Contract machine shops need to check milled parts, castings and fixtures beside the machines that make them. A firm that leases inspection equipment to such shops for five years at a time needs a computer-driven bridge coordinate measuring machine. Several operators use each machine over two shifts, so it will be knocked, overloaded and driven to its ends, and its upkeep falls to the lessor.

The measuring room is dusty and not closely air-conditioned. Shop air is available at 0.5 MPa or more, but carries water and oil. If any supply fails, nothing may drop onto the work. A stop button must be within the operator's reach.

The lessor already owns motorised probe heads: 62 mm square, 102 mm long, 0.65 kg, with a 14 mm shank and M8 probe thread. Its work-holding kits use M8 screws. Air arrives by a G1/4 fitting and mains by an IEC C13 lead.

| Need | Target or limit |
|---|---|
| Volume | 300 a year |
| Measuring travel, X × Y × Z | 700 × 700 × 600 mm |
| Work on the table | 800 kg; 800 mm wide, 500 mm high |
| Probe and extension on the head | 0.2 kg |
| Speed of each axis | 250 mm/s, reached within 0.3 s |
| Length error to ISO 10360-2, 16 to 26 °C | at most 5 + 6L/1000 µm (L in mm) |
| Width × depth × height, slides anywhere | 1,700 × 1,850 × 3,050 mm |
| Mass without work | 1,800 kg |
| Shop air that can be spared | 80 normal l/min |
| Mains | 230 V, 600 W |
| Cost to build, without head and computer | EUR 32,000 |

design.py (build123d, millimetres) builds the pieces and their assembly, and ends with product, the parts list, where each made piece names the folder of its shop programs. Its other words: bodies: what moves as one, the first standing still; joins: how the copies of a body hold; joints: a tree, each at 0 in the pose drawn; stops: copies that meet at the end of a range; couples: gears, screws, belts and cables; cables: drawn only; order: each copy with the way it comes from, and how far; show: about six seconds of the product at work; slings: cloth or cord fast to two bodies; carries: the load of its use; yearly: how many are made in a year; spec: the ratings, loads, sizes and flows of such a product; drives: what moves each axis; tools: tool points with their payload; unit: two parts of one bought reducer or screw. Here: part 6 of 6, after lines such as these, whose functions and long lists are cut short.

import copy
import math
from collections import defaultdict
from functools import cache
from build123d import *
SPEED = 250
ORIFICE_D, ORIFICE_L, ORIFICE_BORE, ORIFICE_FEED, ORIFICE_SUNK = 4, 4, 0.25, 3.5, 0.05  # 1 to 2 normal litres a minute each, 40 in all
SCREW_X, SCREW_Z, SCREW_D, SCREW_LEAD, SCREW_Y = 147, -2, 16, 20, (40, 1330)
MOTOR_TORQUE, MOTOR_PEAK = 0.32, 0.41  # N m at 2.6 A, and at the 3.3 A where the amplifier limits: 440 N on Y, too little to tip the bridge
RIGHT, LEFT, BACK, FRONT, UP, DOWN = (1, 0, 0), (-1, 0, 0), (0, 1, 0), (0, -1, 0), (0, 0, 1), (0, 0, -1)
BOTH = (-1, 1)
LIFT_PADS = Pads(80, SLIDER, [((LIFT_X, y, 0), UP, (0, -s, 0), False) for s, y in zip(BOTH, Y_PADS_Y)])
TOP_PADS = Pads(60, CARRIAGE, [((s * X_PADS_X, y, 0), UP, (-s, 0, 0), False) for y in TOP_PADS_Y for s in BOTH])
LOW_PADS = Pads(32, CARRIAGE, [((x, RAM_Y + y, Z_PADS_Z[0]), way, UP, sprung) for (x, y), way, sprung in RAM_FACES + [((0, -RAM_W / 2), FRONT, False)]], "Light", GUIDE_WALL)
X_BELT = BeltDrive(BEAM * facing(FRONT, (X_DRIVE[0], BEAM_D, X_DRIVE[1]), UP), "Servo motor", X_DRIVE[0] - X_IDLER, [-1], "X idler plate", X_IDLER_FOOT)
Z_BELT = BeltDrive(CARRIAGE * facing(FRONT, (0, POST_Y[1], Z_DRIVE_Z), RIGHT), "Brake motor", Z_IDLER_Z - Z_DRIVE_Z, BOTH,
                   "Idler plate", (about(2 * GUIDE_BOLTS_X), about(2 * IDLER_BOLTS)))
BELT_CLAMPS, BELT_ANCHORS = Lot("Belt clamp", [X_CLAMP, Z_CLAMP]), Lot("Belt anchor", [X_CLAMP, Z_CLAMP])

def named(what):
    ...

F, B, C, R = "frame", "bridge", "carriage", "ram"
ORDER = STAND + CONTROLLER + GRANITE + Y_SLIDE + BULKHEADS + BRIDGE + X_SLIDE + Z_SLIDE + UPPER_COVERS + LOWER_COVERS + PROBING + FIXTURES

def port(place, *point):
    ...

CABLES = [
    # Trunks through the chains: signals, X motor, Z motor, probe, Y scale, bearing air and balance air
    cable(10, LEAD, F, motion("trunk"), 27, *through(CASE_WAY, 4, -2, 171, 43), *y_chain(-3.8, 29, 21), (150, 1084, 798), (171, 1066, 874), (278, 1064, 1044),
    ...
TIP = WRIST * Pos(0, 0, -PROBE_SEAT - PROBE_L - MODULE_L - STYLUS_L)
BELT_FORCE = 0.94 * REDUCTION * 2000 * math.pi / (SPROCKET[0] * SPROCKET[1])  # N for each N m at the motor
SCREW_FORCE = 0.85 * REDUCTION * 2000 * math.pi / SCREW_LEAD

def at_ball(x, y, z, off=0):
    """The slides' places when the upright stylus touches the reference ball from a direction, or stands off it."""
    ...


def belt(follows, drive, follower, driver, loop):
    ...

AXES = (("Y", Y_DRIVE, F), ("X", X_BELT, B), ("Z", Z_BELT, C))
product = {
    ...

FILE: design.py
    "couples": [
        {"follows": "Y shaft", "drive": "Y", "ratio": 360 / SCREW_LEAD, "between": named(["Ball screw", "Ball nut"]), "unit": True},
        belt("X shaft", "X", BELT_CLAMPS[0], X_BELT.sprocket, "X belt"),
        belt("Z shaft", "Z", BELT_CLAMPS[1], Z_BELT.sprocket, "Z belt"),
        *[belt(f"{axis} rotor", f"{axis} shaft", drive.pinion, drive.wheel, drive.belt) for axis, drive, _ in AXES],
        *[belt(f"{axis} idler", f"{axis} shaft", drive.idler, drive.sprocket, f"{axis} belt") for axis, drive, _ in AXES[1:]],
    ],
    "drives": [
        *[{"joint": axis, "by": named([drive.motor, drive.rotor]), "rated": round(MOTOR_TORQUE * force), "peak": round(MOTOR_PEAK * force), "speed": SPEED, "brake": axis == "Z"}
          for (axis, drive, _), force in zip(AXES, (SCREW_FORCE, BELT_FORCE, BELT_FORCE))],
        {"joint": "B", "by": named(["Head body", "Head swivel"]), "rated": 0.45, "peak": 0.45, "speed": 26, "brake": True},
        {"joint": "A", "by": named(["Head swivel", "Head wrist"]), "rated": 0.45, "peak": 0.45, "speed": 26, "brake": True},
    ],
    "tools": [{"on": "Stylus-1", "at": list(TIP.position), "payload_kg": 0.2}],
    "slings": [*[[f"{piece}-1", F, B] for piece in ("Front bellows", "Rear bellows", "Y chain")], *[[f"{piece}-1", B, C] for piece in ("Left bellows", "Right bellows", "X chain")],
               ["Z chain-1", C, R]],
    "cables": CABLES,
    "order": ORDER,
    "show": [
        {"move": {"Y": -620, "X": 640, "Z": -200}, "seconds": 1.6},
        {"move": {"A": 90, "B": 90}, "seconds": 0.8},
        {"move": {"A": 0, "B": 0, **at_ball(*UP, 60)}, "seconds": 1.4},
        {"move": at_ball(*UP), "seconds": 0.4},
        *[{"move": stop, "seconds": 0.2} for y in BOTH
          for stop in (at_ball(*UP, 15), at_ball(0, y, 1, 15), at_ball(0, y, 0, 15), at_ball(0, y, 0), at_ball(0, y, 0, 15), at_ball(0, y, 1, 15))],
        {"move": {"X": 0, "Y": 0, "Z": 0}, "seconds": 1.2},
    ],
    "carries": [{"on": ["Granite table-1"], "newtons": 8000}],
    "spec": {"size": [1497, 1650, 2735], "grams": 1570000, "volts": 230, "watts": 450,
             "flows": [{"of": "air", "bar": 4, "in": list(port(pads.barbs.places[0], 0, 0, 8)), "out": list(port(pads.orifices.places[0], 0, 0, 0.5)), "bore": ORIFICE_BORE}
                       for pads in (LIFT_PADS, TOP_PADS, LOW_PADS)]},
}
